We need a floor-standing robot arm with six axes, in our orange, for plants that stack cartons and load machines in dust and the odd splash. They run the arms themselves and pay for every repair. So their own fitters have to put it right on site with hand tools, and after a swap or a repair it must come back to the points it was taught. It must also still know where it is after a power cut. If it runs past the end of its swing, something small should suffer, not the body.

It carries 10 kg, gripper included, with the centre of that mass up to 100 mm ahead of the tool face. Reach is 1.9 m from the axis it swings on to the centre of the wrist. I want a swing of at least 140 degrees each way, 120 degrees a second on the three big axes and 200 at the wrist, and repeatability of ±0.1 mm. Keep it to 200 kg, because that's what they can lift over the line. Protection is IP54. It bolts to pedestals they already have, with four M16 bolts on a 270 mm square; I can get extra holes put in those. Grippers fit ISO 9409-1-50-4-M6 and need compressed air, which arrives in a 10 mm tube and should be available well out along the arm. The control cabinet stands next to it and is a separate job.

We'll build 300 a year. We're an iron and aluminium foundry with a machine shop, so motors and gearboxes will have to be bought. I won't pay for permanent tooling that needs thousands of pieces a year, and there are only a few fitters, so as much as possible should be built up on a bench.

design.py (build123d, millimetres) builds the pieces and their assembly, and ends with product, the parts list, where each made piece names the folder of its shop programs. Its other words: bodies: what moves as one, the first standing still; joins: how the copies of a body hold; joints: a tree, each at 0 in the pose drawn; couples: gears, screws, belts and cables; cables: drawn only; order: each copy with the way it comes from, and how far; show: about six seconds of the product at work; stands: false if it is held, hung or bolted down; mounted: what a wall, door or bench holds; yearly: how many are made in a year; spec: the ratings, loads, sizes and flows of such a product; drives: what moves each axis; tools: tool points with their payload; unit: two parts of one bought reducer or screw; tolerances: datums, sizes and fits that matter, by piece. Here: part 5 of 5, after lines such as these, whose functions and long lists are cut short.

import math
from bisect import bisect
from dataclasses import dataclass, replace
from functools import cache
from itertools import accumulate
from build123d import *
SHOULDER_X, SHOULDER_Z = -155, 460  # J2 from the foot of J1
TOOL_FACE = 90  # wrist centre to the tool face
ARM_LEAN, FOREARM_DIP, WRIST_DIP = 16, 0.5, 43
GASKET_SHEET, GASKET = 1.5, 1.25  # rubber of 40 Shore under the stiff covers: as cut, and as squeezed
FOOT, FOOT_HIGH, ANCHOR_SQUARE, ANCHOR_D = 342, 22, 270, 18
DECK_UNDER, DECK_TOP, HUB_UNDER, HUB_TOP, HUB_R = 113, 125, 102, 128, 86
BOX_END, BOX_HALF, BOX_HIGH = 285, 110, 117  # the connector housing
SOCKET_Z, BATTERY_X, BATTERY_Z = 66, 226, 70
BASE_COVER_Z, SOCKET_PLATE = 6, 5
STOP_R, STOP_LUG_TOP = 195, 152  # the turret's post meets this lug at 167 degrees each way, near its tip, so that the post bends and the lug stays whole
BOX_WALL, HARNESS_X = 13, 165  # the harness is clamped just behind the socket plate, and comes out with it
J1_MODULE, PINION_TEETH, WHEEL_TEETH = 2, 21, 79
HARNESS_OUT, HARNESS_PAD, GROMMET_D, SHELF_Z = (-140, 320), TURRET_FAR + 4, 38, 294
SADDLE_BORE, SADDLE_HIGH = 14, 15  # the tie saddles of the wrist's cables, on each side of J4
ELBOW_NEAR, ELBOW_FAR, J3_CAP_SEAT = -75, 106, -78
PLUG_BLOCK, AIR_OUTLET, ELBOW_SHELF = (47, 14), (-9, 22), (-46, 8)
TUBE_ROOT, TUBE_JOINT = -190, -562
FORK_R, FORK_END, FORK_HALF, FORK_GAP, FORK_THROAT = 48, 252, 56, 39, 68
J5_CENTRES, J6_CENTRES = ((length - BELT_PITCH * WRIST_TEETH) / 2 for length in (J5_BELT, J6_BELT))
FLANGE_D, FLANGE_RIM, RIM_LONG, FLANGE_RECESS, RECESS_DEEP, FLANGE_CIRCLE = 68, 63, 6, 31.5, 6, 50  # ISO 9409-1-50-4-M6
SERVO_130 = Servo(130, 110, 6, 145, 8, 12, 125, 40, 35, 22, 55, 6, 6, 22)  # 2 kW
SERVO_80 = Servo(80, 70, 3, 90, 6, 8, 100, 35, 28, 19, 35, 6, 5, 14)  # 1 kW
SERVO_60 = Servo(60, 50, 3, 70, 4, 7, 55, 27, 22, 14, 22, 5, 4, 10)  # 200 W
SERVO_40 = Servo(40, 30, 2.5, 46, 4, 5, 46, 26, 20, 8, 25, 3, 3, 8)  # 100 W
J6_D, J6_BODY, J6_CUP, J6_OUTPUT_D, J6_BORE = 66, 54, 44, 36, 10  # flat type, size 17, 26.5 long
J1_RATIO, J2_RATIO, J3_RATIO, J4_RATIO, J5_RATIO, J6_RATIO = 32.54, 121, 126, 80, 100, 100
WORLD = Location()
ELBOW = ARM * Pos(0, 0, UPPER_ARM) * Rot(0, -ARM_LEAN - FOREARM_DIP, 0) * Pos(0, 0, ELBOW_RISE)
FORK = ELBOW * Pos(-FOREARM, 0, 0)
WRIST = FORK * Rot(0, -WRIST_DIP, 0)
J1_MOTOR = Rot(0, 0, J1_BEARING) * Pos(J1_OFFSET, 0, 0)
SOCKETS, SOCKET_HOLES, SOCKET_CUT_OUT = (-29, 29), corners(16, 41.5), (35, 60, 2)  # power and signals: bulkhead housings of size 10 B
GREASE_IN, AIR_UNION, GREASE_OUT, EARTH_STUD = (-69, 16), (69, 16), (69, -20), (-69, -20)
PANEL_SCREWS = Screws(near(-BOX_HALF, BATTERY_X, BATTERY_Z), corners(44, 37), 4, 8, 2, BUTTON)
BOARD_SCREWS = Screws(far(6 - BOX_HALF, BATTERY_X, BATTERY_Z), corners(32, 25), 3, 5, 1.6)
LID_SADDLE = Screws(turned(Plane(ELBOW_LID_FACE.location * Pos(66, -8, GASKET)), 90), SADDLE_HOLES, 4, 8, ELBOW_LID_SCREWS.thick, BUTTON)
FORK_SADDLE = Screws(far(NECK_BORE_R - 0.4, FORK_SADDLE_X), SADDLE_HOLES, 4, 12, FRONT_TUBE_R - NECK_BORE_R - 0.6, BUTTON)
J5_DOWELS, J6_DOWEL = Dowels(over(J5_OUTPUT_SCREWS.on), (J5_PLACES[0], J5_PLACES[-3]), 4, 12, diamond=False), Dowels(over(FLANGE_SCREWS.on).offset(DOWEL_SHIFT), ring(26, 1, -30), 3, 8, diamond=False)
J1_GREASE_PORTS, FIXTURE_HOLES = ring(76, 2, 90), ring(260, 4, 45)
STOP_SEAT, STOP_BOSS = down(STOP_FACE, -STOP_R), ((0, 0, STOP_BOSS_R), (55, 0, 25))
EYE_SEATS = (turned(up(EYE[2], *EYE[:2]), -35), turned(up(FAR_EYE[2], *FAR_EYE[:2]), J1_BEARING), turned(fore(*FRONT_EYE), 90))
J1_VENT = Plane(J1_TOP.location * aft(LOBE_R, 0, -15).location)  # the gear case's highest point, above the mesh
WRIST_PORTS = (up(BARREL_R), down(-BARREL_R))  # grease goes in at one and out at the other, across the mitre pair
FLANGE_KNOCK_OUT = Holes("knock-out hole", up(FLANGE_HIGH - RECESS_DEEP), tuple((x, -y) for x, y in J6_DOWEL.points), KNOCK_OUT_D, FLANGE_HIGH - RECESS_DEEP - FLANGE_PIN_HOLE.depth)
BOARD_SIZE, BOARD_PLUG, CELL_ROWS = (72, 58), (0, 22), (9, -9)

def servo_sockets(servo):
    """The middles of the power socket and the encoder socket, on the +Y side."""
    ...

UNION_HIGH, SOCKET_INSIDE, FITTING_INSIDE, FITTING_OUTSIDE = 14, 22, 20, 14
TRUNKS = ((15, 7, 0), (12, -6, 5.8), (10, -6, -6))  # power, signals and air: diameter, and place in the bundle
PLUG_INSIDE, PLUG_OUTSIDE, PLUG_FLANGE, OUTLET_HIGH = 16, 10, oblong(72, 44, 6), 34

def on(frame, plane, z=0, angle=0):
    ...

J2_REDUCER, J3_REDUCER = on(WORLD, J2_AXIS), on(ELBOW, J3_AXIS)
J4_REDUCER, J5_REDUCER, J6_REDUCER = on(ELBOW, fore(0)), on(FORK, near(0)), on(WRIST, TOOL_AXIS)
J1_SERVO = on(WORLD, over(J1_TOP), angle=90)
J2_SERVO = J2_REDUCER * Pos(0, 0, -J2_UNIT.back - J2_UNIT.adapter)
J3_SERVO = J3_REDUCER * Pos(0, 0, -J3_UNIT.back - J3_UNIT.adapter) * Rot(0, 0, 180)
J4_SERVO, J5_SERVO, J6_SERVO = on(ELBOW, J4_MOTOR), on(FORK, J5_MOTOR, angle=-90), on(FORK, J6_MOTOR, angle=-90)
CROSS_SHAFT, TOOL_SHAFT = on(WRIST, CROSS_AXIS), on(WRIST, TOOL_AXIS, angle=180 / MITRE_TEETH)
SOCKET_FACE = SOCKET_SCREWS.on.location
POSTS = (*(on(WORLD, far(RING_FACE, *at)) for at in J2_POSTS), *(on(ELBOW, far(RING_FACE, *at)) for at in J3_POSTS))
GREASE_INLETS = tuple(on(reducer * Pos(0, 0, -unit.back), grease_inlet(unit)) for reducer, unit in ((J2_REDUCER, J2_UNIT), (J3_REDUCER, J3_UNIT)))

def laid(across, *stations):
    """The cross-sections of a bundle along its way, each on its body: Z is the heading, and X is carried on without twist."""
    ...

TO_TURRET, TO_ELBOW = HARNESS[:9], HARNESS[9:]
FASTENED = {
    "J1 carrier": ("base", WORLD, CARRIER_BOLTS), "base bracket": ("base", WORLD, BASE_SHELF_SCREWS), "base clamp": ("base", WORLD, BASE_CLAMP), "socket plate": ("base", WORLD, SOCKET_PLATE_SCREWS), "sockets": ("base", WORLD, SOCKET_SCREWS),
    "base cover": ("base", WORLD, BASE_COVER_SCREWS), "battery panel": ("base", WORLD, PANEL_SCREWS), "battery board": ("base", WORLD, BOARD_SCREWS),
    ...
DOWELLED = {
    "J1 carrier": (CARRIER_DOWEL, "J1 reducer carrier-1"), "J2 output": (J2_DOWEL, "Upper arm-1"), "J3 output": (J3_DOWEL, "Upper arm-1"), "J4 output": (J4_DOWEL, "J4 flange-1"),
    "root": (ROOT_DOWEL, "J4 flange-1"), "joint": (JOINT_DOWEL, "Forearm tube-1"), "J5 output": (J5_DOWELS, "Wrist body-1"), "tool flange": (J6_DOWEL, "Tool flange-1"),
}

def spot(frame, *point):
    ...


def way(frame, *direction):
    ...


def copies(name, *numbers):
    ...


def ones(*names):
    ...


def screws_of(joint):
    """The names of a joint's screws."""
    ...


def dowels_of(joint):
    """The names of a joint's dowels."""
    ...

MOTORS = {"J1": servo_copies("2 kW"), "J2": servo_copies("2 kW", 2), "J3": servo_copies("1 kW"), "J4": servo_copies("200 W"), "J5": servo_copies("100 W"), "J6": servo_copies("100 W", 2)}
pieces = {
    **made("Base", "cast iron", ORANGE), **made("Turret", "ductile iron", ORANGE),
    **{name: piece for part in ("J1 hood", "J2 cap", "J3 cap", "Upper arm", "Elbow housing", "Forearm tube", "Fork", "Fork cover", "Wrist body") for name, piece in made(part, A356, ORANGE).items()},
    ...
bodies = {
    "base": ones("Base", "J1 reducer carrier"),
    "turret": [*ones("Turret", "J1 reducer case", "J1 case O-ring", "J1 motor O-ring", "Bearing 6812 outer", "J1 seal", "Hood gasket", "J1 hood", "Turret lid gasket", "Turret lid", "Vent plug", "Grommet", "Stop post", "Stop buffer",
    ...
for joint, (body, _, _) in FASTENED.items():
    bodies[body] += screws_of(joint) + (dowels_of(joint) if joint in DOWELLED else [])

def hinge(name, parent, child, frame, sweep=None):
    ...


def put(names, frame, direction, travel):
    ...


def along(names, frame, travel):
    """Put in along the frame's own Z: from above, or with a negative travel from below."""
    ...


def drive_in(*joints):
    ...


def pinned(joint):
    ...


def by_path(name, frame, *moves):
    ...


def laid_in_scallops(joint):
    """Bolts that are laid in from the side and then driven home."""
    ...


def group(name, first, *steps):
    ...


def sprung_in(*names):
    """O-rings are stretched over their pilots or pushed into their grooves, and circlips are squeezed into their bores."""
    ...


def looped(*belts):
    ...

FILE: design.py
def closed_by(name, joint, travel=30):
    """A cover that comes the way its screws do."""
    _, frame, screws = FASTENED[joint]
    return [along(name, frame * screws.on.location, travel), *drive_in(joint)]


def sealed_by(gasket, name, joint, travel=30):
    return [closed_by(gasket, joint, travel)[0], *closed_by(name, joint, travel)]


def bearing(number, n=1):
    return [f"Bearing {number} {ring_}-{n}" for ring_ in ("inner", "outer")]


def cycloid_steps(j, reducer):
    return [group(f"{j} motor flange", f"{j} motor flange-1", along(f"{j} seal-1", reducer, -30)),
            group(f"{j} reducer", ones(f"{j} reducer case", f"{j} reducer carrier", f"{j} input gear"), *sprung_in(*ones(f"{j} flange O-ring", f"{j} case O-ring", f"{j} output O-ring")),
                  along(f"@{j} motor flange", reducer, -40), *drive_in(f"{j} motor flange"))]


def post_steps(*numbers):
    return [step for n in numbers for step in (group(f"post {n}", f"Buffer post-{n}", along(f"Post buffer-{n}", POSTS[n - 1], -65)), along(f"@post {n}", POSTS[n - 1], 35))]


def cartridge_steps(name, n, shaft, gear, *last):
    return [group(f"{name} shaft", f"Mitre shaft-{n}", along(bearing(608, 2 * n - 1), shaft, -30), along(f"Cartridge seal-{n}", shaft, 40), along(bearing(608, 2 * n), shaft, 30), put(copies("Key", 2 * n - 1, 2 * n), shaft, (1, 0, 0), 15)),
            group(f"{name} cartridge", f"Bearing cartridge-{n}", along(f"@{name} shaft", shaft, 50), *sprung_in(f"Circlip-{n}", f"Cartridge O-ring-{n}"), along(f"Mitre gear-{n}", shaft, -25), along(f"End washer-{n}", shaft, -15), *drive_in(gear), *last)]


def wrist_motor_steps(j, n, servo):
    return [group(f"{j} drive", MOTORS[j], along(f"Motor plate-{n}", servo, 35), *drive_in(f"{j} motor"), along(f"Motor pulley-{n}", servo, 30)), along(f"@{j} drive", servo, 130),
            looped(f"{j} belt"), *closed_by(f"Pulley disc-{n}", f"{j} motor pulley"), *closed_by(f"Pulley disc-{n + 2}", f"{j} pulley"), *drive_in(f"{j} plate")]


order = [
    {"put": ["Base-1"]}, along("Cable tube-1", WORLD, 80), along("Tube bush-1", WORLD, 20), along(copies("Deck plug", 1, 2, 3, 4), WORLD, 70),
    group("J1 centre gear", "J1 reducer input-1", *closed_by("J1 wheel-1", "J1 wheel", 50), along(bearing(6812), WORLD, 30)),
    group("J1 reducer", ones("J1 reducer carrier", "J1 reducer case"), pinned("J1 carrier"), *sprung_in(*ones("J1 case O-ring", "J1 output O-ring")), along("@J1 centre gear", WORLD, 50)),
    group("stop post", "Stop post-1", along("Stop buffer-1", STOP_SEAT.location, -100)),
    group("turret", "Turret-1", along("J1 seal-1", WORLD, -90), along("@J1 reducer", WORLD, -80), *drive_in("J1 case"), along("@stop post", STOP_SEAT.location, 50), *drive_in("turret stop"), *post_steps(1, 2)),
    along("@turret", WORLD, 150), *drive_in("J1 carrier"), along(copies("Grease union", 1, 2), WORLD, -20), along("Vent plug-1", J1_VENT.location, 20),
    group("inner clamp", "Clamp bracket-2", *closed_by("Harness clamp-2", "inner clamp")), by_path("@inner clamp", WORLD, (0, -40, 0), (0, 0, 150), (0, 260, 0)),
    along("Grommet-1", J2_REDUCER, 25), *closed_by("Clamp bracket-3", "turret brackets"), *closed_by("Cable clamp-3", "outer clamp"),
    group("J1 drive", MOTORS["J1"], along("J1 pinion-1", J1_SERVO, 60), *closed_by("Pinion washer-1", "J1 pinion")), *sealed_by("J1 motor O-ring-1", "@J1 drive", "J1 motor", 140),
    *cycloid_steps("J2", J2_REDUCER), *closed_by("@J2 reducer", "J2 case", 100), *closed_by(MOTORS["J2"], "J2 motor", 230), *closed_by("J2 gear washer-1", "J2 gear"), along("Grease nipple-2", GREASE_INLETS[0], 40),
    group("upper arm", "Upper arm-1", along(copies("Core plug", 1, 2, 3), J2_REDUCER, 15), pinned("J2 output"), pinned("J3 output")), along("@upper arm", J2_REDUCER, 120), *closed_by("J2 bolt ring-1", "J2 output", 50),
    *cycloid_steps("J3", J3_REDUCER),
    group("J4 reducer", ones("J4 reducer case", "J4 reducer output", "J4 wave generator"), along("J4 case O-ring-1", J4_REDUCER, -45), *closed_by("J4 pulley-1", "J4 pulley")),
    group("J4 drive", MOTORS["J4"], along("J4 bracket-1", J4_SERVO, 35), *drive_in("J4 motor"), along("J4 motor pulley-1", J4_SERVO, 30), *closed_by("J4 pulley washer-1", "J4 motor pulley")),
    group("elbow", "Elbow housing-1", *closed_by("@J3 reducer", "J3 case", 90), *closed_by(MOTORS["J3"], "J3 motor", 180), *closed_by("J3 gear washer-1", "J3 gear"), along("Grease nipple-3", GREASE_INLETS[1], 60), *closed_by("@J4 reducer", "J4 case", 90),
          by_path("@J4 drive", ELBOW, (0, 3, 0), (23, 0, 0), (0, 3, 0), (0, 0, 110)), looped("J4 belt"), *drive_in("J4 bracket"),
          *sealed_by("Plug block seal-1", "Plug block-1", "plug block"), *closed_by("Air outlet-1", "air outlet"), *post_steps(3, 4), *closed_by("Clamp bracket-4", "elbow bracket"), *closed_by("Cable clamp-4", "elbow clamp")),
    along("@elbow", J3_REDUCER, -120), *closed_by("J3 bolt ring-1", "J3 output"), along(copies("Drain plug", 2, 3, 4, 5), J2_REDUCER, 20),
    group("J4 flange", "J4 flange-1", pinned("J4 output"), pinned("root"), along("Cable sleeve-1", J4_REDUCER, 100)), *closed_by("@J4 flange", "J4 output", 100),
    group("forearm tube", "Forearm tube-1", along("Root O-ring-1", J4_REDUCER, -15), along("Joint O-ring-1", J4_REDUCER, 15), pinned("joint")), along("@forearm tube", J4_REDUCER, 30), *laid_in_scallops("root"),
    *cartridge_steps("cross", 1, CROSS_SHAFT, "cross gear", along(bearing(6810), CROSS_SHAFT, -60)),  # a sleeve on its outer ring later presses the 6810 into the fork
    *cartridge_steps("tool", 2, TOOL_SHAFT, "tool gear"),
    group("J5 reducer", ones("J5 reducer case", "J5 reducer output", "J5 wave generator"), *sprung_in(*ones("J5 case O-ring", "J5 output O-ring"))),
    group("J6 reducer", ones("J6 reducer case", "J6 reducer output", "J6 wave generator"), *sprung_in(*ones("J6 case O-ring", "J6 output O-ring"))), group("tool flange", "Tool flange-1", pinned("tool flange")),
    group("wrist body", "Wrist body-1", *(along(f"Wrist plug-{n + 1}", on(WRIST, port), 15) for n, port in enumerate(WRIST_PORTS)), pinned("J5 output")),
    group("fork", "Fork-1", by_path("Tie saddle-2", FORK, (0, -3, 0), (200, 0, 0)), *drive_in("fork saddle"),
          put("@wrist body", FORK, (-1, 0, 0), 110), *closed_by("@J5 reducer", "J5 case", 45), *closed_by("J5 bolt ring-1", "J5 output", 90),
          *closed_by("@cross cartridge", "cross cartridge", 60), *closed_by("@tool cartridge", "tool cartridge", 85),
          *closed_by("@J6 reducer", "J6 case", 45), *closed_by("End washer-3", "wave generator"), *closed_by("@tool flange", "tool flange"),
          along("Wrist pulley-1", J5_REDUCER, 30), along("Wrist pulley-2", CROSS_SHAFT, 30), *wrist_motor_steps("J5", 1, J5_SERVO), *wrist_motor_steps("J6", 2, J6_SERVO)),
    along("@fork", J4_REDUCER, 30), *laid_in_scallops("joint"),
    *closed_by(copies("Cable clamp", 1, 2), "clamps"), *closed_by("Cable duct-1", "duct"),
    group("base clamp", "Clamp bracket-1", *closed_by("Harness clamp-1", "base clamp")), by_path("@base clamp", WORLD, (0, -20, 0), (170, 0, 0)), *drive_in("base bracket"),
    group("socket plate", "Socket plate-1", *sealed_by(copies("Socket seal", 1, 2), ones("Power socket", "Signal socket"), "sockets"),
          along([*ones("Air union", "Earth stud"), *copies("Grease bulkhead", 1, 2)], SOCKET_FACE, 25), along([*ones("Union nut", "Earth nut"), *copies("Bulkhead nut", 1, 2)], SOCKET_FACE, -25), along(ones("Grease nipple", "Drain plug"), SOCKET_FACE, 15)),
    *sealed_by("Socket gasket-1", "@socket plate", "socket plate", 40),
    group("battery panel", "Battery panel-1", along(copies("Standoff", 1, 2, 3, 4), PANEL_SCREWS.on.location, 15), *closed_by("Battery board-1", "battery board")),
    *sealed_by("Battery gasket-1", "@battery panel", "battery panel"), *sealed_by("Base gasket-1", "Base cover-1", "base cover"),
    *sealed_by("Fork gasket-1", "Fork cover-1", "near cover"), *sealed_by("Fork gasket-2", "Fork cover-2", "far cover"),
    *sealed_by("Fork plate gasket-1", "Fork plate-1", "top plate"), *sealed_by("Fork plate gasket-2", "Fork plate-2", "bottom plate"),
    group("elbow lid", "Elbow lid-1", along("Tie saddle-1", on(ELBOW, LID_SADDLE.on), -20), *drive_in("lid saddle")),
    *sealed_by("Elbow lid gasket-1", "@elbow lid", "elbow lid"), *sealed_by("J3 cap gasket-1", "J3 cap-1", "J3 cap", 60), *closed_by("Head cover-1", "head cover"), *closed_by("Hub cover-1", "hub cover"),
    along("Hood gasket-1", WORLD, 260), along("J1 hood-1", WORLD, 260), along(screws_of("hood"), WORLD, 260),
    *sealed_by("J2 cap gasket-1", "J2 cap-1", "J2 cap", 80), *sealed_by("Turret lid gasket-1", "Turret lid-1", "turret lid"), *(along(f"Lifting eye-{n + 1}", seat.location, 30) for n, seat in enumerate(EYE_SEATS)),
]


# Electrics. The cabinet (380 V, three phases) holds the main switch, a transformer to 3 x 220 V, a fuse for each rail, the six servo drives (DC link 311 V), the 24 V supply and the two-channel stop circuit;
# its stop button and gate switch open the drives' contactors and drop the brakes.
#   Motor rails, 0 to 220 V from each drive, by the power socket, 16 A a pole: J1 and J2 10 A (30 A peak), 1.5 mm2 on two poles a phase; J3 5 A (15 A), 1.5 mm2; J4 1.6 A (5 A), J5 and J6 1.1 A (3.5 A), 0.5 mm2.
#   Brake rail, 24 V 3.2 A from the drives' brake outputs, by the signal socket: a pair in each motor's power cable.
#   Encoder rail, 5 V 0.9 A from the drives' encoder inputs, by the signal socket: a screened cable to each encoder, with its data pair and the back-up pair.
#   Back-up rail, 3.6 V 0.3 mA from the battery board to the signal socket. Earth: from the power socket to the earth stud, and a core to each motor.
#   J1 and J2 have cables of their own. J3 to J6 share a power trunk (24 cores, 15 thick) and a signal trunk (four screened units, 12 thick) as far as the plug block in the elbow.
# The air line (0.6 MPa) runs from its union on the socket plate to the outlet on the elbow. Two tubes bring J1's grease inlet and drain out to that plate: with the drain shut and the vent plug out,
# grease rises through the reducer and over the spur pair until it shows at the vent; 0.1 l is then drawn off at the drain, so that it has air to swell into. These three stand among the cables
def cable(d, finish, *stations):
    return {"d": d, "finish": finish, "through": [[body, spot(frame, *point), way(frame, *heading)] for body, frame, point, heading in stations]}


def plugged(body, frame, servo, which, heading=(0, 0, -1)):
    """The station at which a cable enters a motor's socket."""
    return body, frame, servo_sockets(servo)[which] - Vector(heading) * servo.socket / 2, heading


SOCKET_BACK, FITTING_BACK = BOX_END + SOCKET_PLATE + GASKET - SOCKET_INSIDE, BOX_END + SOCKET_PLATE - FITTING_INSIDE


def from_plate(y, z, back=SOCKET_BACK):
    return "base", WORLD, (back, y, SOCKET_Z + z), (-1, 0, 0)


def bundled(sections, u, v):
    return [(body, section, (u, v, 0), (0, 0, 1)) for body, section in sections]


def trunk(line, place, finish, start, end, *last_bend):
    """One of the three lines to the elbow; it has another place among the seven that share the cable tube."""
    d, u, v = line
    return cable(d, finish, start, *bundled(TO_TURRET, *place), *bundled(TO_ELBOW, u, v), *last_bend, ("elbow", ELBOW, end, (0, -1, 0)))


def to_j1(d, finish, start, place, which):
    """From the turret's clamp it loops back to its motor."""
    return cable(d, finish, start, *bundled(TO_TURRET, *place), ("turret", WORLD, (-95, 58 + 10 * which, 296), (1, 0, -0.3)), ("turret", WORLD, (-36, 40 - 12 * which, 278), (1, -0.4, 0)), plugged("turret", J1_SERVO, SERVO_130, which))


def to_j2(d, finish, start, place, which):
    x = SHOULDER_X + servo_sockets(SERVO_130)[which].X
    return cable(d, finish, start, *bundled(TO_TURRET, *place), ("turret", WORLD, ((x + HARNESS_OUT[0]) / 2, 52, 346), ((x - HARNESS_OUT[0]) / 60, 0, 1)), ("turret", WORLD, (x, 10, 382), (0, -1, 0)), plugged("turret", J2_SERVO, SERVO_130, which))


def into_block(row):
    return PLUG_BLOCK[0], ELBOW_FAR + GASKET + PLUG_OUTSIDE, PLUG_BLOCK[1] + 8 * row


def grease_line(port, fitting):
    y = -port[1]
    return cable(6, "white plastic", from_plate(*fitting, FITTING_BACK), ("base", WORLD, (HARNESS_X, 1.4 * y, 58), (-1, 0, 0)), ("base", WORLD, (0, y, HUB_UNDER - UNION_HIGH), (0, 0, 1)))


def from_block(column, row):
    """Row 1 is behind the power trunk, row -1 behind the signal trunk."""
    return "elbow", ELBOW, (PLUG_BLOCK[0] + 10 * column - 15, ELBOW_FAR + GASKET - PLUG_INSIDE, PLUG_BLOCK[1] + 8 * row), (0, -1, 0)

# The wrist's four cables are tied under the elbow's lid and in the fork's neck, and have 0.75 m between to twist in.
TO_WRIST = laid((1, 0, 0), ("elbow", on(ELBOW, LID_SADDLE.on), (0, 0, -SADDLE_HIGH), (-1, 0, 0)), ("elbow", ELBOW, (14, 6, 20), (-0.6, -0.6, -0.6)), ("elbow", ELBOW, (-40, 0, 0), (-1, 0, 0)), ("elbow", ELBOW, (-105, 0, 0), (-1, 0, 0)),
                ("forearm", ELBOW, (TUBE_ROOT - 15, 0, 0), (-1, 0, 0)), *(("forearm", on(FORK, FORK_SADDLE.on), (x, 0, -SADDLE_HIGH), (-1, 0, 0)) for x in (18, -18)))


def to_wrist(d, finish, column, row, place, *ends):
    return cable(d, finish, from_block(column, row), *bundled(TO_WRIST, *place), *ends)


POWER, SIGNAL = "black rubber", "green rubber"
cables = [
    trunk(TRUNKS[0], (10, 0), POWER, from_plate(SOCKETS[0] + 9, 4), into_block(1)),
    trunk(TRUNKS[1], (-2, 11.3), POWER, from_plate(SOCKETS[1], 0), into_block(-1), ("elbow", ELBOW, (17, 162, 17), (1, -0.55, -0.7))),
    trunk(TRUNKS[2], (0, -12), "light grey plastic", from_plate(*AIR_UNION, FITTING_BACK), (AIR_OUTLET[0], ELBOW_FAR + OUTLET_HIGH, AIR_OUTLET[1])),
    to_j1(10, POWER, from_plate(SOCKETS[0], 18), (-11, -6), 0), to_j1(6, SIGNAL, from_plate(SOCKETS[1] - 7, 14), (-1.5, -1.5), 1),
    to_j2(10, POWER, from_plate(SOCKETS[0], -9), (-11, 5), 0), to_j2(6, SIGNAL, from_plate(SOCKETS[1] + 7, 14), (8, 12), 1),
    cable(9, POWER, from_block(3, 1), plugged("elbow", J3_SERVO, SERVO_80, 0)), cable(6, SIGNAL, from_block(3, -1), ("elbow", ELBOW, (5, -25, -35), (-0.4, -1, -0.4)), plugged("elbow", J3_SERVO, SERVO_80, 1)),
    cable(6.5, POWER, from_block(2, 1), ("elbow", ELBOW, (34, 50, 0), (-0.7, -0.6, -0.6)), ("elbow", ELBOW, (-12, 39, -15), (-1, 0, 0)), plugged("elbow", J4_SERVO, SERVO_60, 0, (0, 0, 1))),
    cable(4.5, SIGNAL, from_block(2, -1), plugged("elbow", J4_SERVO, SERVO_60, 1, (0, 0, 1))),
    to_wrist(6.5, POWER, 0, 1, (-3.3, 0), ("forearm", FORK, (J6_CENTRES + 25, 2, 27), (-1, 0, 0)), ("forearm", FORK, (J5_CENTRES + 46, 0, 27), (-1, 0, 0)), plugged("forearm", J5_SERVO, SERVO_40, 0, (1, 0, 0))),
    to_wrist(4.5, SIGNAL, 0, -1, (0, 4.5), ("forearm", FORK, (J6_CENTRES + 25, 18, -27), (-1, 0, 0)), ("forearm", FORK, (J5_CENTRES + 52, 27, -27), (-1, 0.25, 0)), plugged("forearm", J5_SERVO, SERVO_40, 1, (-1, 0, 0))),
    to_wrist(6.5, POWER, 1, 1, (3.3, 0), plugged("forearm", J6_SERVO, SERVO_40, 0, (0, -1, 0))),
    to_wrist(4.5, SIGNAL, 1, -1, (0, -4.5), ("forearm", FORK, (FORK_END - 8, -14, -2), (-1, -1, 0)), plugged("forearm", J6_SERVO, SERVO_40, 1, (0, -1, 0))),
    cable(3, "red rubber", from_plate(SOCKETS[1], -20), ("base", WORLD, (225, 10, 22), (-1, -0.5, 0)), ("base", WORLD, (172, -45, 26), (0, -1, 0.4)), ("base", WORLD, (205, -78, 48), (1, 0, 0)),  # with slack to draw the panel out
          ("base", BOARD_SCREWS.on.location, (*BOARD_PLUG, BOARD_SCREWS.grip), (0, 0, -1))),
    cable(4, "yellow rubber", from_plate(SOCKETS[0], -20), ("base", WORLD, (243, -49, SOCKET_Z - 20), (0, -1, 0)), ("base", SOCKET_FACE, (*EARTH_STUD, -FITTING_INSIDE), (0, 0, 1))),
    *(grease_line(port, fitting) for port, fitting in zip(J1_GREASE_PORTS, (GREASE_IN, GREASE_OUT))),
]

J1_RANGE, J2_RANGE, J3_RANGE, J5_RANGE = 165, (95, 70), (75, 85), 115
PAYLOAD = 10
product = {
    "name": "Six-axis industrial robot arm, 10 kg, 1.9 m",
    "yearly": 300,
    "pieces": pieces,
    "bodies": bodies,
    "joins": [[a, b, "press"] for a, b in (
        ("Cable tube-1", "Base-1"), ("Cable sleeve-1", "J4 flange-1"), ("J1 seal-1", "Turret-1"), ("J2 seal-1", "J2 motor flange-1"), ("J3 seal-1", "J3 motor flange-1"), ("Tube bush-1", "Cable tube-1"),
        *((f"Cartridge seal-{n}", f"Bearing cartridge-{n}") for n in (1, 2)), *((plug, "Upper arm-1") for plug in copies("Core plug", 1, 2, 3)),
        *((f"Buffer post-{n}", "Turret-1" if n < 3 else "Elbow housing-1") for n in (1, 2, 3, 4)), *((pin, holder) for joint, (_, holder) in DOWELLED.items() for pin in dowels_of(joint)),
        ("Bearing 6812 inner-1", "J1 reducer input-1"), ("Bearing 6810 outer-1", "Fork-1"), *((f"Bearing 608 outer-{n}", f"Bearing cartridge-{(n + 1) // 2}") for n in (1, 2, 3, 4)),
        ("Bearing 6810 inner-1", "Bearing cartridge-1"),  # a push fit, which finds its own place along the axis
        ("Stop buffer-1", "Stop post-1"), *((f"Post buffer-{n}", f"Buffer post-{n}") for n in (1, 2, 3, 4)),
        *((f"{j} case O-ring-1", f"{j} reducer case-1") for j in ("J1", "J2", "J3", "J5", "J6")), *((f"Cartridge O-ring-{n}", f"Bearing cartridge-{n}") for n in (1, 2)),  # held by their stretch
        *((stud, "Battery panel-1") for stud in copies("Standoff", 1, 2, 3, 4)),  # self-clinching: the sheet flows into an undercut
    )] + [["Grommet-1", "Turret-1", "snap"]],
    "joints": [
        hinge("J1", "base", "turret", WORLD, [-J1_RANGE, J1_RANGE]),
        hinge("J2", "turret", "upper arm", J2_REDUCER, [-J2_RANGE[0] - ARM_LEAN, J2_RANGE[1] - ARM_LEAN]),
        hinge("J3", "upper arm", "elbow", J3_REDUCER, [-J3_RANGE[0] + ARM_LEAN + FOREARM_DIP, J3_RANGE[1] + ARM_LEAN + FOREARM_DIP]),
        hinge("J4", "elbow", "forearm", J4_REDUCER, [-180, 180]),
        hinge("J5", "forearm", "wrist", CROSS_SHAFT, [WRIST_DIP - J5_RANGE, WRIST_DIP + J5_RANGE]),
        hinge("J6", "wrist", "tool", J6_REDUCER, [-360, 360]),
        hinge("J1 input", "turret", "J1 input", WORLD), hinge("J1 rotor", "turret", "J1 rotor", J1_MOTOR), hinge("J2 rotor", "turret", "J2 rotor", J2_REDUCER), hinge("J3 rotor", "elbow", "J3 rotor", J3_REDUCER),
        hinge("J4 input", "elbow", "J4 input", J4_REDUCER), hinge("J4 rotor", "elbow", "J4 rotor", J4_SERVO), hinge("J5 input", "forearm", "J5 input", J5_REDUCER), hinge("J5 rotor", "forearm", "J5 rotor", J5_SERVO),
        hinge("J6 input", "wrist", "J6 input", TOOL_SHAFT), hinge("J6 cross shaft", "wrist", "J6 cross shaft", CROSS_SHAFT), hinge("J6 rotor", "forearm", "J6 rotor", J6_SERVO),
    ],
    "couples": [
        {"follows": "J1 input", "drive": "J1", "ratio": -J1_RATIO, "between": ones("J1 reducer input", "J1 reducer carrier"), "unit": True},
        {"follows": "J1 rotor", "drive": "J1 input", "ratio": -WHEEL_TEETH / PINION_TEETH, "between": ones("J1 pinion", "J1 wheel")},
        {"follows": "J2 rotor", "drive": "J2", "ratio": J2_RATIO, "between": ones("J2 input gear", "J2 reducer carrier"), "unit": True},
        {"follows": "J3 rotor", "drive": "J3", "ratio": -J3_RATIO, "between": ones("J3 input gear", "J3 reducer carrier"), "unit": True},
        {"follows": "J4 input", "drive": "J4", "ratio": -J4_RATIO, "between": ones("J4 wave generator", "J4 reducer output"), "unit": True},
        {"follows": "J4 rotor", "drive": "J4 input", "between": ones("J4 motor pulley", "J4 pulley"), "belt": "J4 belt-1"},
        {"follows": "J5 input", "drive": "J5", "ratio": J5_RATIO, "between": ones("J5 wave generator", "J5 reducer output"), "unit": True},
        {"follows": "J5 rotor", "drive": "J5 input", "between": ones("Motor pulley", "Wrist pulley"), "belt": "J5 belt-1"},
        {"follows": "J6 input", "drive": "J6", "ratio": -J6_RATIO, "between": ones("J6 wave generator", "J6 reducer output"), "unit": True},
        {"follows": "J6 cross shaft", "drive": "J6 input", "ratio": -1, "between": copies("Mitre gear", 1, 2)},
        {"follows": "J6 rotor", "drive": "J6 cross shaft", "between": ["Motor pulley-2", "Wrist pulley-2"], "belt": "J6 belt-1"},
    ],
    # Rated: the motor's torque through its gearing at 70 to 80%, or the reducer's rating where that is less. Peak: three times the motor's share, or the reducer's limit for starting and stopping where that is less.
    # J5's peak is for a moment, where its reducer allows 95 N m; the controller starts and stops it with 57.
    "drives": [{"joint": j, "by": [MOTORS[j][0], MOTORS[j][3]], "rated": rated, "peak": peak, "speed": speed, "brake": True, **({"with": "J5"} if j == "J6" else {})}
               for j, rated, peak, speed in (("J1", 490, 1225, 145), ("J2", 784, 1960, 148), ("J3", 320, 960, 223), ("J4", 33, 98, 250), ("J5", 23, 66, 270), ("J6", 16, 37, 337))],
    "tools": [{"on": "Tool flange-1", "at": spot(J6_REDUCER, 0, 0, TOOL_FACE), "payload_kg": PAYLOAD}],
    "tolerances": {"Tool flange": {"features": [{"at": [J6_OUTPUT_D / 2, 0, -1], "size": "H7", "position": 0.02},  # pilot and round pin go on together
                                                {"at": [*(round(v, 3) for v in FLANGE_KNOCK_OUT.points[0]), 1], "d": J6_DOWEL.d, "size": "H7", "position": 0.02}]}},
    "cables": cables,
    "order": order,
    "show": [
        {"move": {"J2": -55, "J3": 25, "J5": -17}, "seconds": 1.2}, {"move": {"J2": -15, "J3": 20, "J5": -52}, "seconds": 0.8},
        {"move": {"J1": 100, "J4": 90, "J6": 180}, "seconds": 1.3}, {"move": {"J2": -60, "J3": 35, "J4": 0, "J5": -22}, "seconds": 1.1},
        {"move": {"J1": -70, "J2": 0, "J3": 45, "J4": -90, "J5": 70, "J6": -180}, "seconds": 1.7}, {"move": {"J1": 0, "J3": 0, "J4": 0, "J5": 0, "J6": 0}, "seconds": 1},
    ],
    "stands": False,
    "mounted": ["Base-1"],
    "spec": {"grams": 180000,
             "loads": [{"on": "Tool flange-1", "newtons": 200, "way": [0, 0, -1], "at": spot(J6_REDUCER, 0, 0, TOOL_FACE)},  # the payload at twice its weight
                       {"on": "Stop post-1", "newtons": 6300, "way": [0, 1, 0], "at": [-STOP_R, 0, STOP_LUG_TOP - 9]},  # each drive's peak torque against its stop
                       {"on": "Buffer post-2", "newtons": 14900, "way": way(WORLD, -0.8, 0, -0.6), "at": spot(POSTS[1], 0, 0, 18)},
                       {"on": "Buffer post-4", "newtons": 8500, "way": way(ELBOW, -0.4, 0, 0.9), "at": spot(POSTS[3], 0, 0, 18)}],
             "ip": 54, "mates": [["Tool flange-1", f"PCD {FLANGE_CIRCLE}"], ["Base-1", f"holes {ANCHOR_SQUARE}"]]},
}
